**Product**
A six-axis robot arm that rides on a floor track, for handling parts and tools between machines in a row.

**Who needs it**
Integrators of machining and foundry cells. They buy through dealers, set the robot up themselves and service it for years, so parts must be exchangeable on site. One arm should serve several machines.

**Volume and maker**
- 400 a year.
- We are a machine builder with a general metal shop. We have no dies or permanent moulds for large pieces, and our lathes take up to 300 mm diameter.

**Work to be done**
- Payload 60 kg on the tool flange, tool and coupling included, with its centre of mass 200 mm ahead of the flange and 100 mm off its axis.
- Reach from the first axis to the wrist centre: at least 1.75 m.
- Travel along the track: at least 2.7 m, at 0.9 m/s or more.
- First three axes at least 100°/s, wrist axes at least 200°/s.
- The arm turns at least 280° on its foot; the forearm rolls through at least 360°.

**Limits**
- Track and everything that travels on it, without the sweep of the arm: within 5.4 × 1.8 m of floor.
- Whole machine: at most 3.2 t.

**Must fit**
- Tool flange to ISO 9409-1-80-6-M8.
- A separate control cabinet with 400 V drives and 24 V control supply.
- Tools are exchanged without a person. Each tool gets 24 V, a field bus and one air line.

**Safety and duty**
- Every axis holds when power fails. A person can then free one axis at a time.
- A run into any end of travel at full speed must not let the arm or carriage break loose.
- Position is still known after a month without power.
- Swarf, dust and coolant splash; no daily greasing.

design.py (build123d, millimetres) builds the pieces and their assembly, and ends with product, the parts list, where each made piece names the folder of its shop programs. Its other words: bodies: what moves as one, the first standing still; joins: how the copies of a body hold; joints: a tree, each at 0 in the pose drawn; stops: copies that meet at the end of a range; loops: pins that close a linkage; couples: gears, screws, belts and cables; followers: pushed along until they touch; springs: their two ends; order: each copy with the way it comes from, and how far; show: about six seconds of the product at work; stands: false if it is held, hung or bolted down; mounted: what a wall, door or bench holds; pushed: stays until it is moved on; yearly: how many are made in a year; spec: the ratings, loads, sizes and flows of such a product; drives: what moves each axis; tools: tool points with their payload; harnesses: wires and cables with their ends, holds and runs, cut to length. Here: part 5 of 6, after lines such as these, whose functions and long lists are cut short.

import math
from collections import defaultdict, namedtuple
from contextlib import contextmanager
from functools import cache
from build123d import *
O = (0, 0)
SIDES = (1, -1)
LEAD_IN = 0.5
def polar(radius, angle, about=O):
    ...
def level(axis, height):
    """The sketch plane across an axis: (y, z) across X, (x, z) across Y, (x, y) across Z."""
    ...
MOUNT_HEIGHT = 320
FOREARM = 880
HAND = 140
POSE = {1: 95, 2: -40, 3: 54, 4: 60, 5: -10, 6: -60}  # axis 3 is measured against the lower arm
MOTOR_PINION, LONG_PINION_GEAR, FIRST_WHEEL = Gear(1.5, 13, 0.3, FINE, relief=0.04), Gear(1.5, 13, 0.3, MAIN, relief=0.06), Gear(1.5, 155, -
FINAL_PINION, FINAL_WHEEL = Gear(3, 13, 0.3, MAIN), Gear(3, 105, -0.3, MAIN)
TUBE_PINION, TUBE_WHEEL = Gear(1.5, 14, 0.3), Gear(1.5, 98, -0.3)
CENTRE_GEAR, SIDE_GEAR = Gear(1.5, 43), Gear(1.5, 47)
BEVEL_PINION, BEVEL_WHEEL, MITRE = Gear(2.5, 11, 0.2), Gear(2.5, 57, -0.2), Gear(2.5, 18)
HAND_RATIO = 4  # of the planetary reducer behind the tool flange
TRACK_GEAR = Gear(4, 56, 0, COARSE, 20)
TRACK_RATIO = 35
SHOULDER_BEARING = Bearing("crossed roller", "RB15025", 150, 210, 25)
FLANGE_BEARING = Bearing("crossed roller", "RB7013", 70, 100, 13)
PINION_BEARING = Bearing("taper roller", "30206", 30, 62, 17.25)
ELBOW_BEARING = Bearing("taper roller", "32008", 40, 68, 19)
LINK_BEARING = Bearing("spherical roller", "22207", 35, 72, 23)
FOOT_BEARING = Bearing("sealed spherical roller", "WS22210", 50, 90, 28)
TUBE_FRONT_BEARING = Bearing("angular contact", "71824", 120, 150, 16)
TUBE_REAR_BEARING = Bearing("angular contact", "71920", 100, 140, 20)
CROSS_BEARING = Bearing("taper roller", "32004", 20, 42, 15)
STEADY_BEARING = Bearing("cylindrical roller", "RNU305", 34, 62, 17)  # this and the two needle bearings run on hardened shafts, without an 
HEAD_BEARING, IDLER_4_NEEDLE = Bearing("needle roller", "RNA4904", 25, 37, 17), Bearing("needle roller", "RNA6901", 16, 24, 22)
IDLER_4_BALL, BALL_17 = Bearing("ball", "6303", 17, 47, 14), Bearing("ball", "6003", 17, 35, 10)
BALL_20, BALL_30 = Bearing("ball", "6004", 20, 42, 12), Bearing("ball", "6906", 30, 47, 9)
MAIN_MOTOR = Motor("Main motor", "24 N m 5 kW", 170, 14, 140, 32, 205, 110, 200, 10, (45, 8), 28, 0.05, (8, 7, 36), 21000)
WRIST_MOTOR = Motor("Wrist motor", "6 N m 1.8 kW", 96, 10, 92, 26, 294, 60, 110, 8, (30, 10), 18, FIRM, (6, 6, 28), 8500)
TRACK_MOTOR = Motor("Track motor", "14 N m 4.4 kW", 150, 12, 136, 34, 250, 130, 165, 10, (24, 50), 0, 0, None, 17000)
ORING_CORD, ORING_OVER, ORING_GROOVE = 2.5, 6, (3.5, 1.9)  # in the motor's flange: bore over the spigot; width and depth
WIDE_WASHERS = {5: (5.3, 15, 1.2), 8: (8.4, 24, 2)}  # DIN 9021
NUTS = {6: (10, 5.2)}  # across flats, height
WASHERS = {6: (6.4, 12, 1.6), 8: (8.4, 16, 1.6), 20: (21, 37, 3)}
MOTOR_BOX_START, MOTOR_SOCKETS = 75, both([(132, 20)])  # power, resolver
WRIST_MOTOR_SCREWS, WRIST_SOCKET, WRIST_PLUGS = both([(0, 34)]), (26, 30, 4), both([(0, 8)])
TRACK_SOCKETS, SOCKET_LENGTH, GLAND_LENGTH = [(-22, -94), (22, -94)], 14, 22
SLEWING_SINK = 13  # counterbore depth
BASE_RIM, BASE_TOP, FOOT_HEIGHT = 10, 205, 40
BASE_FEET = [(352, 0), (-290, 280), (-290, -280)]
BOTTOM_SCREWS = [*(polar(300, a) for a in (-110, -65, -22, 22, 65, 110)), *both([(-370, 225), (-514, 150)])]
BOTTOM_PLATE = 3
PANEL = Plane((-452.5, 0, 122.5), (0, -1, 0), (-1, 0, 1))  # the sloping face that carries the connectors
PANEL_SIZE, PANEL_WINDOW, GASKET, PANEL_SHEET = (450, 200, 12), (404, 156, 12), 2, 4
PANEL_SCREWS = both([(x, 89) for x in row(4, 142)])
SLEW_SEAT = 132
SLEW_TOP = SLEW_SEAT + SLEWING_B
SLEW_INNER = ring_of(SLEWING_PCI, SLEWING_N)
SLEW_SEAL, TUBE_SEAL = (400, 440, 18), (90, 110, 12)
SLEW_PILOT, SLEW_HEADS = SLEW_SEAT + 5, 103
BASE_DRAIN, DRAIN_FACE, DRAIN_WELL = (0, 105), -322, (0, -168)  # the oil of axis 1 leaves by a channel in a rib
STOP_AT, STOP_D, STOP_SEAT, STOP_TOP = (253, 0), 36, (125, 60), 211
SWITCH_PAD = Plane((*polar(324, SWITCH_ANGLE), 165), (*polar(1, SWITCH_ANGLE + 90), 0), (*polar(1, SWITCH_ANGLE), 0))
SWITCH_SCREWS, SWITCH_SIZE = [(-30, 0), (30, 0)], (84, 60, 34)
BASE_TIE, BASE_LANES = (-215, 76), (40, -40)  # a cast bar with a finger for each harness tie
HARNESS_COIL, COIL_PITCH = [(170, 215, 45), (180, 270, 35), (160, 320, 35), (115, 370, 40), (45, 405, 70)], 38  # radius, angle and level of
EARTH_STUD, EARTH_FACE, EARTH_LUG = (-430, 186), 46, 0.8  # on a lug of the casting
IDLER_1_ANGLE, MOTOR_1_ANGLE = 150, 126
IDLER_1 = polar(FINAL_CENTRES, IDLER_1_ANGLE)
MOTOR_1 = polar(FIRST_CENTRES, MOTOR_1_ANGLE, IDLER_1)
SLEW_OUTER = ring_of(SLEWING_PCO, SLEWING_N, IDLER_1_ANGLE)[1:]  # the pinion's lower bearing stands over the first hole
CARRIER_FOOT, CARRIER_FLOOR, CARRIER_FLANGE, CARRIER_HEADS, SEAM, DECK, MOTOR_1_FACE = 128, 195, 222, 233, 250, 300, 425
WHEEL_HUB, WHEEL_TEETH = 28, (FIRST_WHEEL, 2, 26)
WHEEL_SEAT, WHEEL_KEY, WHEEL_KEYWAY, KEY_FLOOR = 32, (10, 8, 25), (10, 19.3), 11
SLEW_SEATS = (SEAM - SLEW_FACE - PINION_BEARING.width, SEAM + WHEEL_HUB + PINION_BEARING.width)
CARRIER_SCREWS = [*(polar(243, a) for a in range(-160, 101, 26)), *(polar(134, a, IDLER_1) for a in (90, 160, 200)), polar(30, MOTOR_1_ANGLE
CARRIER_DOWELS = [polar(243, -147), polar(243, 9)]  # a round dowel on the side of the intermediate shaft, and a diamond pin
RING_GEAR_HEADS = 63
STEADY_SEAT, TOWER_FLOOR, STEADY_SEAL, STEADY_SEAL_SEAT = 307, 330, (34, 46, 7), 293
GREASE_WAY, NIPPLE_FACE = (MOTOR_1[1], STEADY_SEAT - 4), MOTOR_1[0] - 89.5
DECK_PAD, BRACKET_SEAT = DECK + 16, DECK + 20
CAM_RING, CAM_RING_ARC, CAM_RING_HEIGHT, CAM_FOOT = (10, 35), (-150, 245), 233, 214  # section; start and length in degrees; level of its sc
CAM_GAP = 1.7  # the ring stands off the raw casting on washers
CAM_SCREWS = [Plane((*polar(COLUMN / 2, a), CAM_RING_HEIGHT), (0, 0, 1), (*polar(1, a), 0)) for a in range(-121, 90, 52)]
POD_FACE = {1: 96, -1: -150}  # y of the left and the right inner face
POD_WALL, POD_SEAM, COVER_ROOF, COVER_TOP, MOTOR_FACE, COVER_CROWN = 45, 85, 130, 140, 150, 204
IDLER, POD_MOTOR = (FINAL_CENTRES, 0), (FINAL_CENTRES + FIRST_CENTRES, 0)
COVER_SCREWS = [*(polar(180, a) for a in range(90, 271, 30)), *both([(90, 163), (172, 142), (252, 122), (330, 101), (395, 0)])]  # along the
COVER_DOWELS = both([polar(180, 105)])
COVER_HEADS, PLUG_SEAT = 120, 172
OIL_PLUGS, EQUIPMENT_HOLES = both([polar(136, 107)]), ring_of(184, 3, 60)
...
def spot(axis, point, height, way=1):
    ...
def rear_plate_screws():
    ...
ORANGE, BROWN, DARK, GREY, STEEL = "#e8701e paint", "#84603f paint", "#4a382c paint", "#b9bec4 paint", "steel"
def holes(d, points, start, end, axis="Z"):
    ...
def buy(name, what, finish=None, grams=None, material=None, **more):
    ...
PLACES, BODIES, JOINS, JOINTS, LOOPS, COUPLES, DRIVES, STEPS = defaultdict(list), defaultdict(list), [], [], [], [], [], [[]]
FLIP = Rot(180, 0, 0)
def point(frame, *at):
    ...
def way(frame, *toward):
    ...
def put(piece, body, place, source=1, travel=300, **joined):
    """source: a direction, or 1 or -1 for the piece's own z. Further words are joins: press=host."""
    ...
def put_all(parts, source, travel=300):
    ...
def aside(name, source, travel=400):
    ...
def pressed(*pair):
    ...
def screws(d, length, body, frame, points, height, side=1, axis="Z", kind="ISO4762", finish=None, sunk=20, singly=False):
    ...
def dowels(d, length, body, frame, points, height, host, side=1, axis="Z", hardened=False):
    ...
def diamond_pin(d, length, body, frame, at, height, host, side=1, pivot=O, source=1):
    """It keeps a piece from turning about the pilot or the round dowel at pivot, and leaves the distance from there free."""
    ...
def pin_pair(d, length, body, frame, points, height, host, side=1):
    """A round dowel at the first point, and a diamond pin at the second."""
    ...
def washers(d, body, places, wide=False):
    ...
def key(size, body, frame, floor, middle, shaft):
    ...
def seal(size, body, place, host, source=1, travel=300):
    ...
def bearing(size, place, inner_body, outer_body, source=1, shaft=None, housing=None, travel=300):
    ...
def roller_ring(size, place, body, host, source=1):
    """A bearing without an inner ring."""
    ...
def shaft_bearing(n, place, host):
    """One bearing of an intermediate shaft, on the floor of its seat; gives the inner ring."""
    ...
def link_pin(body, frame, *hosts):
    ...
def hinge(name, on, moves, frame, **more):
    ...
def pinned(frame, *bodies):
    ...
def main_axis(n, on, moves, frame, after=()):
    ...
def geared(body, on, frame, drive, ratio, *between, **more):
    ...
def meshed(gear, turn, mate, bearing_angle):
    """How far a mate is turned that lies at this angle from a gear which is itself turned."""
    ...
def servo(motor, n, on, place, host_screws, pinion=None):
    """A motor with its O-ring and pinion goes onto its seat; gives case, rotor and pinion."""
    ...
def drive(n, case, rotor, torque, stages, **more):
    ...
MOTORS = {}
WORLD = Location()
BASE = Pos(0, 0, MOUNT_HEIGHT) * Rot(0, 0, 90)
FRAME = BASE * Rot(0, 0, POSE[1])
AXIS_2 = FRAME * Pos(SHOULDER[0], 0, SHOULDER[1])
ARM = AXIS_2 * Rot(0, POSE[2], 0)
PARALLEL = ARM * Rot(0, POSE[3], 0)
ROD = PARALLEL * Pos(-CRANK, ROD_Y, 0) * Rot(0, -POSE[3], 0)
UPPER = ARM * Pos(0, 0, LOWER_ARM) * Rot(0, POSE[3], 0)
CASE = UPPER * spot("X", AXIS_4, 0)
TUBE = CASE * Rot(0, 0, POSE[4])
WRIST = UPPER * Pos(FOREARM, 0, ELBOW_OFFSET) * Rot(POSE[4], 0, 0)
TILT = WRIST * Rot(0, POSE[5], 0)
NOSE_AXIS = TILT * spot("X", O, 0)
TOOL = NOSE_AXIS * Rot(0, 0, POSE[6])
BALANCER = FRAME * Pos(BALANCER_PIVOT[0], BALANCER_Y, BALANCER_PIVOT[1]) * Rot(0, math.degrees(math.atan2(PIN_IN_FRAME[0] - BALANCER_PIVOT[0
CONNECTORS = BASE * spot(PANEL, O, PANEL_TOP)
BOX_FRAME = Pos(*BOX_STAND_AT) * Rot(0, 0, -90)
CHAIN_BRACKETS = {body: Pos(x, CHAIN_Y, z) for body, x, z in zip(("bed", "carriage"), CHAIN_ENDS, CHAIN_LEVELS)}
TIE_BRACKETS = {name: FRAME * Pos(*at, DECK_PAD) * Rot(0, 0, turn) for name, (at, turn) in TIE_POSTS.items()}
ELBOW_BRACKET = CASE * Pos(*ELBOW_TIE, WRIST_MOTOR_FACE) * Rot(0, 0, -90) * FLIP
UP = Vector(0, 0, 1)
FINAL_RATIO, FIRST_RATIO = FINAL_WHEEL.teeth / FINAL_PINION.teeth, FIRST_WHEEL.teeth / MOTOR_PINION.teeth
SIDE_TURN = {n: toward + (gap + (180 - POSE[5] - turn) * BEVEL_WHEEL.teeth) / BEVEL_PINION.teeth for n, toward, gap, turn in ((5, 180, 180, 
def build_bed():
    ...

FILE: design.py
def build_track():
    with aside("bed", UP):
        build_bed()
    for s in SIDES:
        rail = Pos(BED_MIDDLE, s * RAIL_Y, BED_TOP)
        put("Rail", "bed", rail)
        screws(8, 30, "bed", rail, RAIL_SCREWS, RAIL_HEADS)
        for x in BLOCK_X[::-1]:
            put("Rail block", "carriage", Pos(x, s * RAIL_Y, BED_TOP), Vector(-1, 0, 0), RAIL_LENGTH / 2 + 400)
    rack_frame = Pos(RACK_START + RACK_LENGTH / 2, RACK_BACK, RACK_FOOT)
    rack = put("Rack", "bed", rack_frame)
    screws(8, 55, "bed", rack_frame, RACK_SCREWS, RACK)
    tray = put("Chain tray", "bed", Pos(TRAY_MIDDLE, CHAIN_Y, 0) * Rot(0, 0, 90))
    for at in CHAIN_SCREWS[0]:
        JOINS.append([tray, put("Weld stud", "bed", Pos(*at, TRAY_SHEET), travel=40), "weld"])
    plate = Pos(0, 0, CARRIAGE_FOOT)
    with aside("carriage weldment", UP):
        carriage = put("Carriage plate", "carriage", plate)
        bracket = put("Drive bracket", "carriage", spot("X", O, GEARBOX[1]), UP, weld=carriage)
        put("Gusset", "carriage", plate, -1, weld=[carriage, bracket])
        put("Chain arm", "carriage", Pos(CHAIN_SCREWS[1][0][0], 0, 0) * Rot(0, 0, 90), weld=carriage)
    screws(10, 40, "carriage", plate, CARRIAGE_SCREWS, CARRIAGE_HEADS)
    for x, s in zip(CARRIAGE[::-1], SIDES):
        block = Pos(x, BUFFER_AT[0], CARRIAGE_FOOT + CARRIAGE_THICKNESS / 2) * Rot(0, 0, 90 - 90 * s) * spot("X", O, 0)
        put("Stop block", "carriage", block, UP)
        screws(12, 60, "carriage", block, STOP_SCREWS, STOP_BLOCK_HEADS, sunk=60)
    JOINTS.append({"name": "track", "type": "slide", "on": "bed", "moves": "carriage", "at": [0, RAIL_Y, CARRIAGE_FOOT], "axis": [1, 0, 0], "range": TRAVEL})
    put_all([("Lower chain run", "bed", WORLD), ("Upper chain run", "carriage", WORLD), *(("Chain bracket", body, place) for body, place in CHAIN_BRACKETS.items())],
            [Vector(0, 0, 40), Vector(0, -400, 0)])
    put_all([("Nut M6", "bed", Pos(*at, TRAY_SHEET + 5)) for at in CHAIN_SCREWS[0]], UP, 30)
    screws(6, 12, "carriage", WORLD, CHAIN_SCREWS[1], CHAIN_UPPER + 5, kind="ISO7380")

    radius = TRACK_GEAR.module * TRACK_GEAR.teeth / 2
    turn = 90 + math.degrees((DRIVE_OUTPUT[0] - RACK_START) % RACK_PITCH / radius)
    output = Pos(*DRIVE_OUTPUT) * Rot(0, 0, turn)
    with aside("track gearbox", Vector(0, -1, 0)):
        _, first, last = put_all([("Track gearbox", "carriage", WORLD), ("Gearbox input", "motor 7", Pos(*DRIVE_INPUT)), ("Gearbox output", "track pinion", output)], None)
        key(TRACK_KEY, "track pinion", output, 19.5, SHAFT_END + 4 + TRACK_KEY[2] / 2, last)
        pinion = put("Track pinion", "track pinion", output, -1)
        put("End washer", "track pinion", output * Pos(0, 0, SHAFT_END - 1) * FLIP)
        screws(12, 30, "track pinion", output, [O], SHAFT_END - 9, -1)
    screws(12, 40, "carriage", WORLD, GEARBOX_SCREWS, GEARBOX[1] + DRIVE_BRACKET, axis="X")
    case, rotor, _ = servo(TRACK_MOTOR, 7, "carriage", Pos(*DRIVE_INPUT, TRACK_MOTOR_FACE), 25)
    pressed(rotor, first)  # the servo adapter's clamping hub
    geared("track pinion", "carriage", output, "track", math.degrees(1 / radius), pinion, rack)
    geared("motor 7", "carriage", Pos(*DRIVE_INPUT), "track pinion", -TRACK_RATIO, first, last, unit=True)
    DRIVES.append({"joint": "track", "by": [case, rotor], "rated": 4100, "peak": 7300, "speed": 1000, "brake": True})
    put("Box stand", "carriage", BOX_FRAME)
    screws(8, 16, "carriage", BOX_FRAME, BOX_STAND_SCREWS, BOX_STAND.thickness)
    put("Junction box", "carriage", BOX_FRAME)
    screws(6, 12, "carriage", BOX_FRAME, BOX_SCREWS, -2, -1, "X", "ISO7380")
    axle = Pos(*FELT_AXLE, CARRIAGE_FOOT)
    _, felt = put_all([("Felt pinion axle", "carriage", axle), ("Felt pinion", "felt pinion", axle * Rot(0, 0, meshed(TRACK_GEAR, turn, FELT_TEETH[0], 0)))], [-UP * 11, Vector(30, 0, 0), Vector(30, -300, 0)])
    geared("felt pinion", "carriage", axle * Pos(0, 0, FELT_TEETH[2]), "track pinion", -TRACK_GEAR.teeth / FELT_TEETH[0].teeth, felt, pinion)
    put("Pinion lubricator", "carriage", spot("X", PINION_OILER, GEARBOX[1] + DRIVE_BRACKET), travel=40)
    top = Pos(0, 0, CARRIAGE_TOP)
    put("Hatch cover", "carriage", top)
    screws(6, 12, "carriage", top, HATCH_SCREWS, HATCH_SHEET, kind="ISO7380")
    put("Home switch", "carriage", Pos(*HOME_SWITCH, BED_TOP + DECK_SHEET[2] + HOME_FLAG[2] + SWITCH_GAP), travel=100)
    put_all([("Hose elbow", "carriage", top * Pos(*port) * Rot(0, 0, turn)) for port, turn, _ in OIL_LINES], UP, 30)
    clips = [top * Pos(*at) * Rot(0, 0, turn) for _, _, line in OIL_LINES for *at, turn in line]
    put_all([("Hose clip", "carriage", place) for place in clips], UP, 30)
    for place in clips:
        screws(5, 10, "carriage", place, [CLIP_SCREW], 2, kind="ISO7380")
    put_all([("Riser post", "carriage", Pos(*at, CARRIAGE_TOP)) for at in POSTS], UP)
    put("Riser plate", "carriage", Pos(0, 0, MOUNT_HEIGHT - RISER))
    washers(20, "carriage", [Pos(*at, MOUNT_HEIGHT) for at in POSTS])
    screws(20, 160, "carriage", WORLD, POSTS, MOUNT_HEIGHT + WASHERS[20][2], kind="ISO4017")
    put_all([("Guide sleeve", "carriage", Pos(*at, MOUNT_HEIGHT)) for at in RISER_FEET[1:]], UP)


def first_stage(n, shaft, place):
    """The key and the large wheel of an intermediate shaft."""
    key(WHEEL_KEY, f"idler {n}", place, KEY_FLOOR, WHEEL_HUB / 2, shaft)
    return put("First wheel", f"idler {n}", place, press=shaft)  # shrunk on warm


def build_axis_1():
    housing = put("Gearbox housing", "frame", FRAME)
    turn = meshed(FINAL_WHEEL, -POSE[1], FINAL_PINION, IDLER_1_ANGLE)
    idler = FRAME * Pos(*IDLER_1, SEAM) * Rot(0, 0, turn)
    with aside("bearing carrier", -UP):
        carrier = put("Bearing carrier", "frame", FRAME)
        with aside("intermediate shaft 1", UP):
            shaft = put("Slewing pinion shaft", "idler 1", idler)
            bearing(PINION_BEARING, FRAME * spot("Z", IDLER_1, SLEW_SEATS[0]), "idler 1", "frame", -1, shaft, carrier)
        put_all([("Slewing inner ring", "carriage", BASE * Pos(0, 0, SLEW_SEAT)), ("Slewing outer ring", "frame", FRAME * Pos(0, 0, SLEW_TOP) * Rot(0, 0, IDLER_1_ANGLE) * FLIP)], -UP)
        screws(12, 45, "frame", FRAME, SLEW_OUTER, SLEW_SEAT + SLEWING_SINK, -1)
        gear = put("Ring gear", "carriage", BASE * Pos(0, 0, SLEW_TOP))
        screws(12, 80, "carriage", BASE, SLEW_INNER, SLEW_TOP + RING_GEAR_HEADS)
        wheel = first_stage(1, shaft, idler)
        bearing(PINION_BEARING, FRAME * spot("Z", IDLER_1, SLEW_SEATS[1], -1), "idler 1", "frame", -1, shaft, housing)
        pin_pair(10, 24, "frame", FRAME, CARRIER_DOWELS, SEAM - 12, carrier)
    screws(10, 30, "frame", FRAME, CARRIER_SCREWS, CARRIER_HEADS, -1)
    seal(SLEW_SEAL, "frame", FRAME * Pos(0, 0, CARRIER_FOOT), carrier, -1)
    put("Cam ring", "frame", FRAME, -1)
    for plane in CAM_SCREWS:
        put(buy("Washer M6", "ISO7089 M6"), "frame", FRAME * plane.location, -UP, 40)
        screws(6, 20, "frame", FRAME, [O], CAM_GAP + CAM_RING[0], axis=plane, kind="ISO7380")
    with aside("base", -UP):
        base = put("Base", "carriage", BASE)
        put("Wear sleeve", "carriage", BASE, press=base)  # warmed and shrunk on with sealant; drawn as fitted, its free bore is 0.3 smaller
        seal(TUBE_SEAL, "carriage", BASE * Pos(0, 0, SLEW_PILOT - TUBE_SEAL[2]), base)
        put("Stop pin", "carriage", BASE * Pos(*STOP_AT), press=base)
    screws(12, 45, "carriage", BASE, SLEW_INNER, SLEW_HEADS, -1)
    put("Position switch", "carriage", BASE * SWITCH_PAD.location)
    screws(6, 16, "carriage", BASE, SWITCH_SCREWS, 4, axis=SWITCH_PAD)
    put("Cable tube", "frame", FRAME, press=housing)
    put("Taper plug", "frame", FRAME * Pos(*DECK_PLUG, DECK_PAD), travel=40)
    put("Taper plug", "frame", FRAME * spot("Y", LEVEL_PLUG, LEVEL_FACE, -1), travel=40)
    put("Taper plug", "carriage", BASE * spot("Y", BASE_DRAIN, DRAIN_FACE, -1), travel=40)
    for s, y in POD_FACE.items():
        put("Taper plug", "frame", FRAME * spot("Y", POD_DRAIN, y, -s), travel=40)
    put("Arm buffer", "frame", FRAME, [way(FRAME, 0, -70, 0), UP * 500])
    washers(6, "frame", [FRAME * spot("Y", at, ARM_BUFFER_SIDES[0], -1) for at in ARM_BUFFER_SCREWS])
    screws(6, 20, "frame", FRAME, ARM_BUFFER_SCREWS, ARM_BUFFER_SIDES[0] - WASHERS[6][2], -1, "Y", "ISO7380")
    put_all([("Tie bracket", "frame", place) for place in TIE_BRACKETS.values()], UP)
    screws(6, 12, "frame", FRAME, DECK_SCREWS, DECK_PAD + TIE_BRACKET.thickness, kind="ISO7380")
    seal(STEADY_SEAL, "frame", FRAME * Pos(*MOTOR_1, STEADY_SEAL_SEAT), housing)
    roller_ring(STEADY_BEARING, FRAME * Pos(*MOTOR_1, STEADY_SEAT), "frame", housing)  # it fixes the first mesh, and the motor follows it
    put("Grease nipple", "frame", FRAME * spot("X", GREASE_WAY, NIPPLE_FACE, -1), travel=30)
    seat_1 = FRAME * Pos(*MOTOR_1, MOTOR_1_FACE)
    case, rotor, pinion = servo(MAIN_MOTOR, 1, "frame", seat_1 * Rot(0, 0, 90), 30, ("Long motor pinion", seat_1 * Rot(0, 0, meshed(FIRST_WHEEL, turn, MOTOR_PINION, MOTOR_1_ANGLE))))
    main_axis(1, "carriage", "frame", FRAME * Pos(0, 0, SLEW_SEAT))
    geared("idler 1", "frame", idler, "axis 1", FINAL_RATIO, shaft, gear)
    geared("motor 1", "frame", seat_1, "idler 1", -FIRST_RATIO, pinion, wheel)
    drive(1, case, rotor, 24, (FIRST_RATIO, FINAL_RATIO))


def build_shoulder_output(side, body, link):
    pod, hub_frame = FRAME * POD[side].location, link * spot("Y", O, POD_FACE[side], side)
    seal(HUB_SEAL, "frame", pod * Pos(0, 0, 2), "Gearbox housing-1")
    with aside(f"{body} hub", way(pod)):
        hub = put("Shoulder hub", body, hub_frame)
        bearing(SHOULDER_BEARING, pod * Pos(0, 0, HUB_SEAT), body, "frame", shaft=hub, housing="Gearbox housing-1")
    put("Clamp ring", "frame", pod)
    screws(8, 20, "frame", pod, CLAMP_SCREWS, CLAMP_TOP, kind="ISO10642")
    put("Hub spacer", body, hub_frame)
    gear = put("Output gear", body, hub_frame, press=hub)
    screws(8, 40, body, hub_frame, HUB_SCREWS, OUTPUT_WEB)
    return gear, hub_frame


def build_shoulder_drive(n, side, joint, gear, hub_frame):
    pod, housing = FRAME * POD[side].location, "Gearbox housing-1"
    tooth = way(pod.inverse() * hub_frame, 1, 0, 0)
    turn = meshed(FINAL_WHEEL, math.degrees(math.atan2(tooth.Y, tooth.X)), FINAL_PINION, 0)
    idler, body = pod * Pos(*IDLER, WHEEL_LEVEL) * Rot(0, 0, turn), f"idler {n}"
    with aside(f"intermediate shaft {n}", way(pod)):
        shaft = put("Pinion shaft", body, idler, press=INNER_BEARINGS[n])
        wheel = first_stage(n, shaft, idler)
    pin_pair(10, 24, "frame", pod, COVER_DOWELS, POD_SEAM - 12, housing)
    with aside(f"shoulder cover {n}", way(pod)):
        cover = put("Shoulder cover", "frame", pod)
        pressed(shaft_bearing(n, pod * spot("Z", IDLER, OUTER_SEAT, -1), cover), shaft)
    screws(10, 50, "frame", pod, COVER_SCREWS, COVER_HEADS, finish=ORANGE)
    put_all([("Oil plug", "frame", pod * Pos(*at, PLUG_SEAT)) for at in OIL_PLUGS], way(pod), 60)
    motor_seat = pod * Pos(*POD_MOTOR, MOTOR_FACE)
    case, rotor, pinion = servo(MAIN_MOTOR, n, "frame", motor_seat, 30, ("Motor pinion", motor_seat * Rot(0, 0, meshed(FIRST_WHEEL, turn, MOTOR_PINION, 0))))
    geared(body, "frame", idler, joint, -side * FINAL_RATIO, shaft, gear)
    geared(f"motor {n}", "frame", motor_seat, body, -FIRST_RATIO, pinion, wheel)
    # Arms and payload ask 2,540 N m of axis 2 at most, and 1,900 with the balancer; the tie rod takes the rest of their moment to axis 3.
    drive(n, case, rotor, 24, (FIRST_RATIO, FINAL_RATIO), **({"with": "axis 2"} if n == 3 else {}))


def eye_bearing(eye, eye_body, pin_body, pin_frame):
    """The bearing, its ring and the two seals in an eye of the tie rod or the balancer."""
    inner, _ = bearing(LINK_BEARING, pin_frame * Pos(0, 0, LINK_COLLAR), pin_body, eye_body, housing=eye)
    seal(LINK_SEAL, eye_body, pin_frame * Pos(0, 0, EYE_GAP), eye, -1, 30)
    ring = put("Eye ring", eye_body, pin_frame * Pos(0, 0, LINK_END), travel=30, press=eye)
    seal(LINK_SEAL, eye_body, pin_frame * Pos(0, 0, EYE_GAP + EYE_WIDTH) * FLIP, ring, -1, 30)
    return inner


def lock_eye(body, pin_frame):
    put("Link washer", body, pin_frame * Pos(0, 0, LINK_END), travel=30)
    screws(10, 25, body, pin_frame, [O], LINK_END + LINK_WASHER_HEIGHT, kind="ISO10642")


def build_balancer(front_pin, front_frame):
    rear_frame, piston = FRAME * spot("Y", BALANCER_PIVOT, BRACKET_FACE), BALANCER * Pos(0, 0, PISTON_LEVEL)
    put("Balancer tube", "can", BALANCER)
    cap = put("Balancer front cap", "can", BALANCER)
    put(buy("Rod bush", "sintered bronze bush 30 x 36 x 25", "bronze", 55, "sintered bronze"), "can", BALANCER * Pos(0, 0, SPRING_SEAT), press=cap)
    put("Balancer spring", "can", piston, -1, 450)
    with aside("piston", -way(BALANCER), 500):
        put("Piston rod", "piston", piston)
        put("Spring plate", "piston", piston, -1)
    put("Balancer rear cap", "can", BALANCER, -1)  # a press and a collar on the rod hold the spring's 2.4 kN until both eyes are pinned
    with aside("front eye", way(BALANCER), 80):
        eye = put("Balancer eye", "piston", BALANCER * Pos(0, 0, BALANCER_LENGTH) * FLIP)
        pressed(eye_bearing(eye, "piston", "lower arm", front_frame), front_pin)
    with aside("rear eye", -way(BALANCER), 80):
        inner = eye_bearing(put("Balancer eye", "can", BALANCER), "can", "frame", rear_frame)
    with aside("balancer bracket", -way(rear_frame), 200):
        bracket = put("Balancer bracket", "frame", FRAME)
        link_pin("frame", rear_frame, bracket, inner)
    lock_eye("frame", rear_frame)
    hinge("balancer swing", "frame", "can", rear_frame * Pos(0, 0, EYE_STANDOFF))
    JOINTS.append({"name": "balancer stroke", "type": "slide", "on": "can", "moves": "piston", "at": point(BALANCER, 0, 0, SPRING_SEAT), "axis": way(BALANCER)})


def build_lower_arm():
    arm = put("Lower arm", "lower arm", ARM)
    bearing(FOOT_BEARING, ARM * spot("Y", O, FOOT_SEAT - FOOT_BEARING.width), "crank", "lower arm", -1, housing=arm)
    put("Back pad", "lower arm", ARM * spot("X", BACK_PAD_AT, BACK_PAD_FACE, -1), travel=30)
    for (x, z), turn in zip(DAMPER_SCREWS, (0, 180)):
        damper = ARM * Pos(x, sum(DAMPER_SIDES) / 2, z) * Rot(0, turn, 0)
        put("Damper", "lower arm", damper, way(damper, 1, 0, 0), 120)
        for s in SIDES:
            washers(8, "lower arm", [damper * spot("Y", O, s * (DAMPER_HALF + DAMPER_LEG), s)])
            screws(8, 20, "lower arm", damper, [O], s * (DAMPER_HALF + DAMPER_LEG + WASHERS[8][2]), s, "Y", "ISO7380")
    pin_frame = ARM * spot("Y", BALANCER_PIN, BALANCER_Y + EYE_STANDOFF, -1)
    pin = link_pin("lower arm", pin_frame, arm)
    with aside("balancer", [way(pin_frame) * 42, way(BALANCER) * -400]):
        build_balancer(pin, pin_frame)
    lock_eye("lower arm", pin_frame)
    pinned(pin_frame * Pos(0, 0, EYE_STANDOFF), "piston", "lower arm")
    return arm


def mitre_gear(body, frame, shaft):
    gear = put("Mitre gear", body, frame, -1, press=shaft)
    washers(8, body, [frame * Pos(0, 0, MITRE_WEB) * FLIP], wide=True)
    screws(8, 16, body, frame, [O], MITRE_WEB - WIDE_WASHERS[8][2], -1, kind="ISO7380")
    return gear

def build_wrist():
    fork = put("Wrist fork", "forearm", WRIST)
    for plane in THROAT_PADS:
        put("Stop pad", "forearm", WRIST * spot(plane, O, -PAD_SUNK), travel=30)
    cheeks = {n: TILT * spot("Y", O, 0, s) for n, s in ((5, -1), (6, 1))}
    rings = {}
    for (n, cheek), (size, lip) in zip(cheeks.items(), CHEEK_FITTINGS.values()):
        seal(lip, "forearm", cheek * Pos(0, 0, CHEEK_INSIDE + 0.5), fork)
        rings[n], _ = bearing(size, cheek * Pos(0, 0, TILT_SEAT), "hand", "forearm", housing=fork)
    with aside("tilt housing", way(TOOL)):
        housing = put("Tilt housing", "hand", TILT)
        diamond_pin(6, 16, "hand", NOSE_AXIS, REDUCER_PIN, HAND_REDUCER[1] - 8, housing)
        with aside("tool spindle", way(TOOL)):
            flange = put("Tool flange", "tool", TOOL)
            with aside("nose ring", -way(TOOL)):
                nose = put("Nose ring", "hand", NOSE_AXIS)
                seal(FLANGE_SEAL, "hand", NOSE_AXIS * Pos(0, 0, NOSE_RING_END - 1) * FLIP, nose, -1)
            bearing(FLANGE_BEARING, TOOL * Pos(0, 0, NOSE_SEAT), "tool", "hand", -1, flange, housing)
            put("Flange collar", "tool", TOOL, -1)
            pin_pair(8, 16, "tool", TOOL, OUTPUT_DOWELS, COLLAR_START + 8, flange, -1)
            case, sun, carrier = put_all([("Reducer case", "hand", NOSE_AXIS), ("Reducer input", "reducer input", TOOL), ("Reducer output", "tool", TOOL)], -way(TOOL))
            pressed(case, housing)
            screws(6, 40, "tool", TOOL, OUTPUT_SCREWS, OUTPUT_HEADS)
            driven_mitre = mitre_gear("reducer input", TOOL, sun)
        screws(5, 16, "hand", NOSE_AXIS, NOSE_SCREWS, NOSE_HEADS)
    pinions, side_gears = {}, {}
    for n, at in SIDE_SHAFTS.items():
        body, line = f"side shaft {n}", TUBE * Pos(*at, FOREARM) * Rot(0, 0, SIDE_TURN[n])
        with aside(f"bevel pinion {n}", -way(TUBE)):
            pinions[n] = put("Bevel pinion", body, line * FLIP)
            roller_ring(HEAD_BEARING, line * Pos(0, 0, PINION_SEAT) * FLIP, "forearm", fork)
            put("Pinion spacer", "forearm", line, -1)
            bearing(BALL_20, line * Pos(0, 0, FORK_FLOOR), body, "forearm", -1, pinions[n], fork)
            key(SIDE_KEY, body, line, SIDE_KEY_FLOOR, (SIDE_END + WRIST_FLOOR) / 2 - FOREARM, pinions[n])
    washers(5, "forearm", [WRIST * spot("X", at, FORK_FLOOR, -1) for at in RETAINERS], wide=True)
    screws(5, 10, "forearm", WRIST, RETAINERS, FORK_FLOOR - WIDE_WASHERS[5][2], -1, "X", "ISO7380")
    steady, _ = bearing(BALL_17, TUBE * Pos(0, 0, WRIST_FLOOR), "shaft 6", "forearm", -1, housing=fork)
    for n, at in SIDE_SHAFTS.items():
        body, line = f"side shaft {n}", TUBE * Pos(*at) * Rot(0, 0, SIDE_TURN[n])
        side_gears[n] = put({5: "Tilt side gear", 6: "Turn side gear"}[n], body, line, -1)
        washers(8, body, [line * Pos(0, 0, SIDE_END) * FLIP], wide=True)
        screws(8, 16, body, line, [O], SIDE_END - WIDE_WASHERS[8][2], -1, kind="ISO7380")
    trunnion = put("Drive trunnion", "hand", cheeks[5], press=rings[5])
    for at in BEVEL_DOWELS:
        diamond_pin(8, 60, "hand", cheeks[5], at, TRUNNION_DOWEL, [housing, trunnion])
    tilt_wheel = put("Bevel wheel", "hand", cheeks[5] * Pos(0, 0, SIDE_SHAFT))
    screws(8, 65, "hand", cheeks[5], TRUNNION_SCREWS, BEVEL_BACK)
    cross = cheeks[6] * Rot(0, 0, CROSS_TURN)
    with aside("cross shaft", way(cross)):
        trunnion = put("Support trunnion", "hand", cross, press=[housing, rings[6]])
        inner = [bearing(CROSS_BEARING, cross * spot("Z", O, z, s), "cross shaft", "hand", housing=trunnion)[0] for z, s in zip(CROSS_SEATS, (-1, 1))]
        shaft = put("Cross shaft", "cross shaft", cross, press=inner)
        mitre = mitre_gear("cross shaft", cross, shaft)
    screws(5, 35, "hand", cross, SUPPORT_SCREWS, SUPPORT_HEADS)
    for at in BEVEL_DOWELS:
        diamond_pin(8, 16, "cross shaft", cross, at, BEVEL_WEB - 8, shaft)
    turn_wheel = put("Bevel wheel", "bevel wheel 6", cross * Pos(0, 0, SIDE_SHAFT))
    screws(8, 18, "cross shaft", cross, TRUNNION_SCREWS, BEVEL_BACK)
    for s in SIDES:
        cover = WRIST * spot("Y", O, 0, s)
        put("Wrist cover", "forearm", cover)
        screws(5, 12, "forearm", cover, WRIST_COVER_SCREWS, WRIST_COVER_RIM, finish=ORANGE)
    put("Oil plug", "forearm", WRIST * spot("Z", FORK_PLUG, -FORK_PLUG_SEAT, -1), travel=40)
    main_axis(5, "forearm", "hand", WRIST * spot("Y", O, 0))
    main_axis(6, "hand", "tool", TOOL * Pos(0, 0, NOSE_SEAT))
    ratio = BEVEL_WHEEL.teeth / BEVEL_PINION.teeth
    geared("reducer input", "hand", TOOL * Pos(0, 0, REDUCER_NECK[1]), "axis 6", HAND_RATIO, sun, carrier, unit=True)
    geared("cross shaft", "hand", cross, "reducer input", -1, mitre, driven_mitre)
    hinge("bevel wheel 6", "forearm", "bevel wheel 6", cross * Pos(0, 0, BEVEL_WEB))
    pinned(cross * Pos(*BEVEL_DOWELS[0], BEVEL_WEB), "bevel wheel 6", "cross shaft")
    geared("side shaft 5", "forearm", TUBE * Pos(*SIDE_SHAFTS[5], WRIST_FLOOR), "axis 5", -ratio, pinions[5], tilt_wheel)
    geared("side shaft 6", "forearm", TUBE * Pos(*SIDE_SHAFTS[6], WRIST_FLOOR), "bevel wheel 6", ratio, pinions[6], turn_wheel)
    return side_gears, steady


def build_upper_arm():
    housing = put("Arm housing", "upper arm", UPPER)
    main_axis(4, "upper arm", "forearm", CASE)
    with aside("forearm tube", way(CASE), 450):
        tube = put("Forearm tube", "forearm", TUBE)
        flange = put("Forearm flange", "forearm", TUBE, weld=tube)
        seal(FOREARM_SEAL, "upper arm", CASE * Pos(0, 0, BARREL_END - 1) * FLIP, housing, 1, 400)
        bearing(TUBE_FRONT_BEARING, CASE * Pos(0, 0, FRONT_SEAT), "forearm", "upper arm", -1, tube, housing, 400)
        key(STOP_KEY, "forearm", TUBE * Rot(0, 0, 180), STOP_KEY_FLOOR, STOP_KEY_LEVEL, tube)
        with aside("stop ring", -way(TUBE), 400):
            ring = put("Stop ring", "stop ring", TUBE)
            for side in (WORLD, FLIP):
                put("Roll pad", "stop ring", TUBE * Pos(0, 0, STOP_KEY_LEVEL) * side, way(TUBE), 100, glue=ring)
        put("Circlip", "forearm", TUBE * Pos(0, 0, CIRCLIP_LEVEL), -1, 400, snap=tube)
    put("Roll stop pin", "upper arm", UPPER * spot("Y", ROLL_STOP, -ROLL_STOP_FACE, -1), travel=80)
    hinge("stop ring", "forearm", "stop ring", CASE * Pos(0, 0, ROLL_STOP[0]))
    bearing(TUBE_REAR_BEARING, CASE * Pos(0, 0, CASE_FLOOR), "forearm", "upper arm", -1, tube, housing)
    roller_ring(IDLER_4_NEEDLE, CASE * Pos(*IDLER_4, CASE_FLOOR), "upper arm", housing, -1)
    dowels(6, 20, "forearm", TUBE, TUBE_DOWELS, TUBE_START + 10, tube, -1)
    gear = put("Tube gear", "forearm", TUBE, -1)
    screws(6, 35, "forearm", TUBE, TUBE_SCREWS, TUBE_GEAR_HEADS, -1)
    seal(SHAFT_SEAL, "forearm", CASE * Pos(0, 0, REAR_SEAT + 8) * FLIP, gear)
    seal(SHAFT_SEAL, "forearm", CASE * Pos(0, 0, FLANGE_SEAT - 8), flange)
    turn = meshed(TUBE_WHEEL, POSE[4], TUBE_PINION, IDLER_4_ANGLE)
    idler = CASE * Pos(*IDLER_4) * Rot(0, 0, turn)
    idler_shaft = put("Tube pinion shaft", "idler 4", idler, -1)
    shafts, centre_gears, wheels = {}, {}, {}
    for n, word, angle, sides in ((5, "Tilt", 0, SIDES), (6, "Turn", 180, [1])):
        d, length, at, start = DRIVE_PINS[n]
        with aside(f"drive shaft {n}", -way(CASE), 850):
            shafts[n] = put(f"{word} drive shaft", f"shaft {n}", CASE)
            if n == 5:  # each bearing goes onto the shaft from its own end
                bearing(BALL_30, CASE * Pos(0, 0, REAR_SEAT) * FLIP, "shaft 5", "forearm", 1, shafts[n], gear)
                for cut in INNER_SEAL_SEATS:
                    seal(INNER_SEAL, "shaft 5", CASE * spot("Z", O, cut.end, cut.start - cut.end), shafts[n], travel=30)
            wheels[n] = put(f"{word} wheel", f"wheel {n}", CASE, -1)
            for s in sides:
                dowels(d, length, f"wheel {n}", CASE, [(0, at)], s * start, wheels[n], s, "X")
        if n == 5:
            bearing(BALL_30, CASE * Pos(0, 0, FLANGE_SEAT), "shaft 5", "forearm", 1, shafts[n], flange)
        centre_gears[n] = put(f"{word} centre gear", f"shaft {n}", TUBE * Rot(0, 0, meshed(SIDE_GEAR, SIDE_TURN[n], CENTRE_GEAR, angle)), press=shafts[n])
        hinge(f"wheel {n}", "upper arm", f"wheel {n}", CASE * Pos(0, 0, at))
        pinned(CASE * spot("X", (0, at), start + length / 4), f"wheel {n}", f"shaft {n}")
    wheels[4] = put("Roll wheel", "idler 4", idler, -1, press=idler_shaft)
    pin_pair(8, 20, "upper arm", CASE, PLATE_DOWELS, CASE_END + 10, housing, -1)
    with aside("motor plate", -way(CASE)):
        plate = put("Motor plate", "upper arm", CASE)
        bearing(BALL_17, CASE * Pos(0, 0, CASE_END - BALL_17.width), "wheel 6", "upper arm", 1, wheels[6], plate)
        bearing(IDLER_4_BALL, idler * Pos(0, 0, CASE_END - IDLER_4_BALL.width), "idler 4", "upper arm", 1, idler_shaft, plate)
    screws(8, 25, "upper arm", CASE, PLATE_SCREWS, WRIST_MOTOR_FACE + 9, -1, finish=ORANGE)
    put_all([("Oil plug", "upper arm", CASE * Pos(*at, WRIST_MOTOR_FACE) * FLIP) for at in CASE_PLUGS], -way(CASE), 40)
    put("Tie bracket", "upper arm", ELBOW_BRACKET)
    screws(6, 12, "upper arm", ELBOW_BRACKET, TIE_SCREWS, TIE_BRACKET.thickness, kind="ISO7380")
    motors = {}
    for n, word, wheel_turn in ((4, "Roll", turn), (5, "Tilt", 0), (6, "Turn", 0)):
        line, (pinion, wheel) = CASE * Pos(*WRIST_MOTORS[n], WRIST_MOTOR_FACE), REAR_STAGE[n]
        motors[n] = servo(WRIST_MOTOR, n, "upper arm", line * Rot(0, 0, MOTOR_TURN[n]) * FLIP, 25, (f"{word} pinion", line * Rot(0, 0, meshed(wheel, wheel_turn, pinion, MESH_ANGLE[n])) * FLIP))
    put("Rear plate", "upper arm", CASE * Pos(0, 0, REAR_FACE - REAR_PLATE), -1)
    screws(6, 20, "upper arm", CASE, rear_plate_screws(), REAR_FACE - REAR_PLATE, -1, kind="ISO7380")
    for at, (bore, hole) in GROMMETS.items():
        put(buy(f"Grommet {bore}", f"rubber grommet, bore {bore}, for a {hole} mm hole in 8 mm plate", "black rubber", None, "rubber"), "upper arm", CASE * Pos(*at, REAR_FACE - REAR_PLATE), -1, 30)
    pin_pair(8, 20, "forearm", TUBE, WRIST_DOWELS, WRIST_JOINT - 10, flange)
    with aside("wrist", way(CASE)):
        side_gears, steady = build_wrist()
    pressed(steady, shafts[6])
    screws(10, 50, "forearm", TUBE, WRIST_SCREWS, FLANGE_START, -1, finish=ORANGE, singly=True)
    geared("idler 4", "upper arm", idler, "axis 4", -TUBE_WHEEL.teeth / TUBE_PINION.teeth, idler_shaft, gear)
    rear, front, bevel = {n: wheel.teeth / pinion.teeth for n, (pinion, wheel) in REAR_STAGE.items()}, SIDE_GEAR.teeth / CENTRE_GEAR.teeth, BEVEL_WHEEL.teeth / BEVEL_PINION.teeth
    geared("motor 4", "upper arm", CASE * Pos(*WRIST_MOTORS[4]), "idler 4", -rear[4], motors[4][2], wheels[4])
    drive(4, *motors[4][:2], 6, (rear[4], TUBE_WHEEL.teeth / TUBE_PINION.teeth))
    for n, torque, beyond in ((5, 6, ()), (6, 2.7, (1, HAND_RATIO))):  # motor 6 is held to its reducer's rating
        geared(f"shaft {n}", "forearm", CASE, f"side shaft {n}", -front, centre_gears[n], side_gears[n])
        geared(f"motor {n}", "upper arm", CASE * Pos(*WRIST_MOTORS[n]), f"wheel {n}", -rear[n], motors[n][2], wheels[n])
        drive(n, *motors[n][:2], torque, (rear[n], front, bevel, *beyond), **{"with": "axis 4"})  # motor 6 turns with axis 5 as well
    return housing


def board_on(board, frame, holes_at, sheet):
    """A board on standoffs, above the face z = 0 of a sheet."""
    put_all([("Standoff", "carriage", frame * Pos(*at)) for at in holes_at], way(frame), 20)
    screws(3, 2 * sheet, "carriage", frame, holes_at, -sheet, -1)
    put(board[0], "carriage", board[1], way(frame), 40)
    screws(3, 5, "carriage", frame, holes_at, STANDOFF + BOARD)


def close_base():
    put("Earth screw", "carriage", BASE * Pos(*EARTH_STUD, EARTH_FACE - 16) * FLIP, travel=40)
    for height in (0, NUTS[6][1] + EARTH_LUG):
        put("Nut M6", "carriage", BASE * Pos(*EARTH_STUD, EARTH_FACE + height), travel=30)
    put("Panel gasket", "carriage", BASE * PANEL.location, travel=60)
    with aside("connector plate", way(CONNECTORS), 120):
        put("Connector plate", "carriage", CONNECTORS * Pos(0, 0, -PANEL_SHEET))
        back = CONNECTORS * Pos(*BRAKE_BOARD_AT, -PANEL_SHEET)
        board_on(("Brake release board", back * Pos(0, 0, -STANDOFF - BOARD)), back * FLIP, BRAKE_BOARD_HOLES, PANEL_SHEET)
        for names, sockets, fixings, flange in ((("Power socket", "Power hood"), POWER_SOCKETS, POWER_SCREWS, 4), (("Signal socket", "Signal plug"), ROUND_SOCKETS, ROUND_SCREWS, 3)):
            for at in sockets.values():
                put_all([(name, "carriage", CONNECTORS * Pos(*at)) for name in names], way(CONNECTORS), 40)
                screws(4, 8, "carriage", CONNECTORS * Pos(*at), fixings, flange)
        put_all([("Button cap", "carriage", back * Pos(*at)) for at in BUTTONS], way(back), 20)
        put("Button guard", "carriage", CONNECTORS * Pos(*GUARD_AT), travel=40)
        screws(4, 12, "carriage", CONNECTORS * Pos(*GUARD_AT), GUARD_SCREWS, GUARD_HEIGHT)
        put("Air fitting", "carriage", CONNECTORS * Pos(*AIR_INLET), travel=40)
    screws(6, 14, "carriage", CONNECTORS, PANEL_SCREWS, 0, kind="ISO7380")
    with aside("bottom plate", -UP):
        floor = BASE * Pos(0, 0, BASE_RIM)
        put("Bottom plate", "carriage", floor * Pos(0, 0, -BOTTOM_PLATE))
        board_on(("Measurement board", floor * Pos(*MEASURING_BOARD_AT, STANDOFF)), floor * Pos(*MEASURING_BOARD_AT), MEASURING_BOARD_HOLES, BOTTOM_PLATE)
        put("Battery", "carriage", floor * Pos(*BATTERY_AT))
        screws(3, 10, "carriage", floor * Pos(*BATTERY_AT), BATTERY_SCREWS, 6)  # reached through the connector plate's window
    screws(6, 12, "carriage", BASE, BOTTOM_SCREWS, BASE_RIM - BOTTOM_PLATE, -1, kind="ISO7380")


INNER_BEARINGS = {}


def build_robot():
    build_axis_1()
    for n, side in ((2, 1), (3, -1)):
        INNER_BEARINGS[n] = shaft_bearing(n, FRAME * spot(POD[side], IDLER, INNER_SEAT), "Gearbox housing-1")
    left, right = build_shoulder_output(1, "lower arm", ARM), build_shoulder_output(-1, "crank", PARALLEL)
    main_axis(2, "frame", "lower arm", AXIS_2 * spot("Y", O, 0))
    hinge("crank", "frame", "crank", AXIS_2 * spot("Y", O, POD_FACE[-1]))
    with aside("lower arm", UP, 700):
        arm = build_lower_arm()
    put("Arm centre pin", "lower arm", left[1], press=arm)
    dowels(*ARM_DOWEL, "lower arm", left[1], ARM_DOWELS, -HUB_GAP - ARM_DOWEL_DEPTH, arm)
    screws(14, 110, "lower arm", left[1], ARM_SCREWS, OUTPUT_WEB)
    dowels(12, 40, "frame", FRAME, BRACKET_DOWELS[:1], BRACKET_SEAT - BRACKET_DOWEL_DEPTH, "Gearbox housing-1")
    diamond_pin(12, 40, "frame", FRAME, BRACKET_DOWELS[1], BRACKET_SEAT - BRACKET_DOWEL_DEPTH + 40, "Balancer bracket-1", -1, BRACKET_DOWELS[0], source=-1)  # head first, through the foot
    screws(16, 45, "frame", FRAME, BRACKET_SCREWS, BRACKET_SEAT + BRACKET_FOOT, singly=True)
    pins = {"crank": PARALLEL * spot("Y", ROD_PIN, CRANK_SIDES[1]), "upper arm": UPPER * spot("Y", ROD_PIN, CRANK_SIDES[1])}
    with aside("parallel arm and tie rod", way(PARALLEL, -1, 0, 0), 700):
        crank = put("Parallel arm", "crank", PARALLEL)
        put("Counterweight", "crank", PARALLEL * level("Y", WEIGHT_FACE).location)
        screws(16, 45, "crank", PARALLEL, WEIGHT_SCREWS, WEIGHT_HEADS, axis="Y", finish=ORANGE)
        pin = link_pin("crank", pins["crank"], crank)
        with aside("tie rod", way(pins["crank"])):
            rod = put("Tie rod", "tie rod", ROD)
            lower, upper = (eye_bearing(rod, "tie rod", body, frame) for body, frame in pins.items())
        pressed(lower, pin)
        lock_eye("crank", pins["crank"])
    put("Crank centre pin", "crank", right[1])
    screws(6, 16, "crank", right[1], CRANK_PIN_SCREWS, PIN_HEAD, kind="ISO10642")
    dowels(*ARM_DOWEL, "crank", right[1], ARM_DOWELS, -HUB_GAP - ARM_DOWEL_DEPTH, crank)
    screws(14, 110, "crank", right[1], ARM_SCREWS, OUTPUT_WEB)
    build_shoulder_drive(2, 1, "axis 2", *left)
    build_shoulder_drive(3, -1, "crank", *right)
    main_axis(3, "lower arm", "upper arm", UPPER * spot("Y", O, 0), after={"axis 2": 75})  # the controller keeps the crank less than 30 degrees below level, so the arm leans forward first
    hinge("rod", "crank", "tie rod", pins["crank"] * Pos(0, 0, EYE_STANDOFF))
    with aside("upper arm", way(UPPER), 500):
        housing = build_upper_arm()
    for s in SIDES:
        ear = UPPER * spot("Y", O, 0, s)
        shaft = put("Elbow shaft", "lower arm", ear, press=arm)
        seal(ELBOW_SEAL, "upper arm", ear * Pos(0, 0, EAR_INSIDE + 1), housing)
        bearing(ELBOW_BEARING, ear * Pos(0, 0, ELBOW_SEAT), "lower arm", "upper arm", 1, shaft, housing)
        put("Lock nut", "lower arm", ear * Pos(0, 0, ELBOW_NUT))
        put("Elbow cap", "upper arm", ear, press=housing)
    link_pin("upper arm", pins["upper arm"], housing, upper)
    lock_eye("upper arm", pins["upper arm"])
    pinned(pins["upper arm"] * Pos(0, 0, EYE_STANDOFF), "tie rod", "upper arm")
    cover = CASE * Pos(0, 0, REAR_FACE - REAR_PLATE)
    put("Rear cover", "upper arm", cover, -1)
    screws(6, 65, "upper arm", cover, REAR_SCREWS, REAR_HEADS, -1)
    close_base()


def dress_robot():
    stand = Pos(*OILER_STAND_AT, MOUNT_HEIGHT)
    shelf = OILER_STAND.path[-1][1]
    with aside("lubricators", Vector(0, -1, 0)):
        put("Lubricator stand", "carriage", stand)
        put_all([("Lubricator", "carriage", stand * Pos(*at, shelf + 2)) for at in OILERS], UP, 40)
        put_all([("Metering tee", "carriage", stand * Pos(*at, shelf - 2)) for at in OILERS], -UP, 30)
    screws(8, 16, "carriage", stand, OILER_STAND_SCREWS, OILER_STAND.thickness)
    left, face = way(UPPER, 0, 1, 0), SIDE_PAD_FACE + VALVE_BRACKET.thickness
    put("Valve bracket", "upper arm", UPPER * Pos(VALVE_BRACKET_X, 0, 0) * Rot(0, 0, 90), left)
    screws(8, 16, "upper arm", UPPER, SIDE_PAD_SCREWS, face, axis="Y")
    put("Conduit guide", "upper arm", UPPER, left)
    screws(5, 14, "upper arm", UPPER, GUIDE_SCREWS, face + 8, axis="Y", kind="ISO7380")
    put("Valve block", "upper arm", UPPER * Pos(0, 0, VALVE_SHELF))
    screws(5, 25, "upper arm", UPPER, VALVE_SCREWS, VALVE_SHELF + 20)
    dowels(8, 16, "tool", TOOL, TOOL_DOWEL, HAND - 8, "Tool flange-1")
    put("Changer adapter", "tool", TOOL)
    screws(8, 30, "tool", TOOL, TOOL_SCREWS, ADAPTER_HEADS)
    dowels(8, 80, "hand", NOSE_AXIS, [TORQUE_PIN], NOSE_RING_END - 11, "Nose ring-1", hardened=True)  # it holds the union against the conduit's pull
    diamond_pin(6, 20, "tool", TOOL, CHANGER_PIN, ADAPTER_END - 10, "Changer adapter-1")
    rotor, _ = put_all([("Union rotor", "tool", TOOL), ("Union stator", "hand", TOOL)], way(TOOL))
    diamond_pin(6, 20, "tool", TOOL, CHANGER_PIN, UNION_END - 10, rotor)
    put_all([(buy(f"O-ring {AIR_RING}", f"ORING {AIR_RING}x{ORING_CORD}"), "tool", TOOL * Pos(*at, UNION_END - ORING_GROOVE[1] / 2)) for at in AIR_WAYS], way(TOOL), 20)
    put_all([("Tool changer", "tool", TOOL), *((name, "tool", TOOL * Rot(0, 0, MODULE_ANGLE)) for name in ("Air module", "Signal module"))], way(TOOL))
    screws(8, 130, "tool", TOOL, CHANGER_SCREWS, CHANGER_HEADS)


buy("Bevel pinion", "bevel pinion shaft, module 2.5, 11 teeth, hardened, lapped to its wheel", STEEL, 700, "steel", threads=holes(8, [O], FOREARM - SIDE_END - LEAD_IN, FOREARM - SIDE_END - LEAD_IN - 17))
buy("Bevel wheel", "bevel wheel, module 2.5, 57 teeth, hardened, lapped to its pinion", STEEL, 1400, "steel")
buy("Mitre gear", "mitre gear, module 2.5, 18 teeth, hardened and lapped, with a square bore of 16 for a press fit", STEEL, 85, "steel")
PLANETARY = f"planetary reducer {HAND_RATIO} to 1, 130 N m rated, 260 peak, 3 arcmin, greased and sealed, with output flange"
buy("Reducer case", PLANETARY, "blackened steel", 520, "steel")
buy("Reducer input", PLANETARY, STEEL, 210, "steel", threads=holes(8, [O], SQUARE_END, SQUARE_END + 17))
buy("Reducer output", PLANETARY, STEEL, 700, "steel", threads=holes(6, OUTPUT_SCREWS, COLLAR_START, COLLAR_START - 12))
build_track()
with aside("robot", UP, 500):
    build_robot()
for foot in BASE_FEET:
    washers(20, "carriage", [BASE * Pos(*foot, FOOT_HEIGHT)])
    screws(20, 80, "carriage", BASE, [foot], FOOT_HEIGHT + WASHERS[20][2], kind="ISO4017")
dress_robot()


# ---------------------------------------------------------------- wiring
# 400 V from its drives: motors 1-3 (10 A, 25 at peak) by power socket 1, motors 4-6 (4 A, 8 at peak) by power socket 2, the track motor (9 A) by the junction box; each with earth and thermistor.
# Each motor has a power plug for 600 V, and a second plug for its resolver, whose screen goes to the measurement board.
# 24 V, 3.6 A on the line RELEASE, by power socket 1 to the brake release board, opens the six brakes; the junction box switches the track's brake.
# 24 V on the line SERVICE feeds that board's guarded buttons; it is live only while the cabinet's key switch stands at "release by hand".
# 24 V, 0.08 A and RS-422 by signal socket 1 to the measurement board, which reads the six resolvers; without it, the board pulses them from its 3.6 V battery and counts their turns.
# 24 V, 1 A and the field bus by signal socket 2 to the valve block, and on through the conduit, the slip ring and its lead to the tool changer, which is wired to its signal module.
# Two inductive switches go to inputs of the cabinet by the junction box: one tells in which sector axis 1 stands, the other is the reference of the track's resolver.
# The fuses of all rails and the stop button are in the cabinet; the button opens the drives' contactors and drops RELEASE and SERVICE, so that all brakes close.
# Each motor's earth wire bonds the link that carries it; the base's casting has a stud, and a core of its own back to the cabinet.
HARNESSES = []


def resolver_pins(n):
    """Pins and nets of a resolver on its plug of the measurement board: excitation, sine and cosine, each with its return, and the screen."""
    first = 4 * ((n - 1) % 3) + 1
    return [(first + k + 12 * side, net) for k, pair in enumerate((("EXC", "GND"), (f"SIN{n}", "MID"), (f"COS{n}", "MID"), ("GND",))) for side, net in enumerate(pair)]


def end_on(copy, by, frame, at, out, **more):
    return {"on": copy, "by": by, "at": point(frame, *at), "out": way(frame, *out), **more}


def hold(frame, at, toward, **how):
    return {"at": point(frame, *at), "along": way(frame, *toward), **how}


def led(frame, *points):
    return [point(frame, *at) for at in points]


def cable(kind, start, end, nets, amps=0.05, **more):
    return {"kind": kind, "from": start, "to": end, "cores": [[net, str(k), str(k), colour, amps] for k, (net, colour) in enumerate(zip(nets, CORE_COLOURS), 1)], **more}


def hose(start, end, d=6):
    return {"kind": "white PU hose", "d": d, "from": start, "to": end}

def motor_harness(number, axes):
    """What both harnesses have: the plugs in the base, and the wires to each motor's two plugs."""
    socket = list(POWER_SOCKETS.values())[number - 1]
    ends = {"power": end_on("Connector plate-1", "heavy-duty 32", CONNECTORS, (*socket, POWER_BACK), (0, 0, -1), drawn=f"Power socket-{number}", amps=40, fitted_in_place=True),
            "brakes": {"board": "Brake release board-1", "ref": f"J{number + 1}", "keyed": "label"}, "resolvers": {"board": "Measurement board-1", "ref": f"J{number + 1}", "keyed": "label"}}
    wires, cables = [], []
    for k, n in enumerate(axes):
        (case, place), motor, resolver, section = MOTORS[n], f"motor {n}", f"resolver {n}", 2.5 if n < 4 else 0.75
        if n < 4:
            for end, by, at in zip((motor, resolver), ("M23 8", "M23 12"), MOTOR_SOCKETS):
                ends[end] = end_on(case, by, place, (*at, MOTOR_BOX_START - SOCKET_LENGTH), (0, 0, -1), keyed="length of its branch")
            small = [f"{motor}.{pin}" for pin in range(5, 9)]
        else:
            for end, by, at in zip((motor, resolver), ("Mini-Fit 2x2", "Micro-Fit 2x6"), WRIST_PLUGS):
                ends[end] = end_on(case, by, place, (*at, WRIST_MOTOR.length + WRIST_SOCKET[2]), (0, 0, 1), row=way(place, 1, 0, 0), keyed="label")
            small = [f"{resolver}.{pin}" for pin in range(9, 13)]
        wires += [[phase if phase == "PE" else f"{phase}{n}", f"power.{4 * k + pin}", f"{motor}.{pin}", f"{section} mm2 {colour} flex 600 V", MOTOR_AMPS[n] * (phase != "PE")]
                  for pin, (phase, colour) in enumerate(PHASES.items(), 1)]
        wires += [[f"PTC{n}{leg}", f"power.{13 + 2 * k + i}", small[i], "0.25 mm2 white flex", 0.01] for i, leg in enumerate("AB")]
        wires += [[f"BRAKE{n}", f"brakes.{k + 1}", small[2], "0.5 mm2 red flex", BRAKE_AMPS[n]], ["GND", f"brakes.{k + 4}", small[3], "0.5 mm2 blue flex", BRAKE_AMPS[n]]]
        cables.append({"kind": "6x0.14 screened robot cable, twisted pairs", "from": "resolvers", "to": resolver,
                       "cores": [[net, str(pin), str(i), colour, 0.02] for i, ((pin, net), colour) in enumerate(zip(resolver_pins(n), [*CORE_COLOURS, "screen"]), 1)]})
    return ends, wires, cables


def base_holds(lane):
    x, z = BASE_TIE
    return {"fan": hold(BASE, (x - 65, lane, z - 17.5), (1, 0, 0), body="carriage"), "base": hold(BASE, (x - 25, lane, z - 17.5), (1, 0, 0), tie="Base-1")}


def coil(lane):
    return led(BASE, *((*polar(r + lane * COIL_PITCH, angle), z) for r, angle, z in HARNESS_COIL))
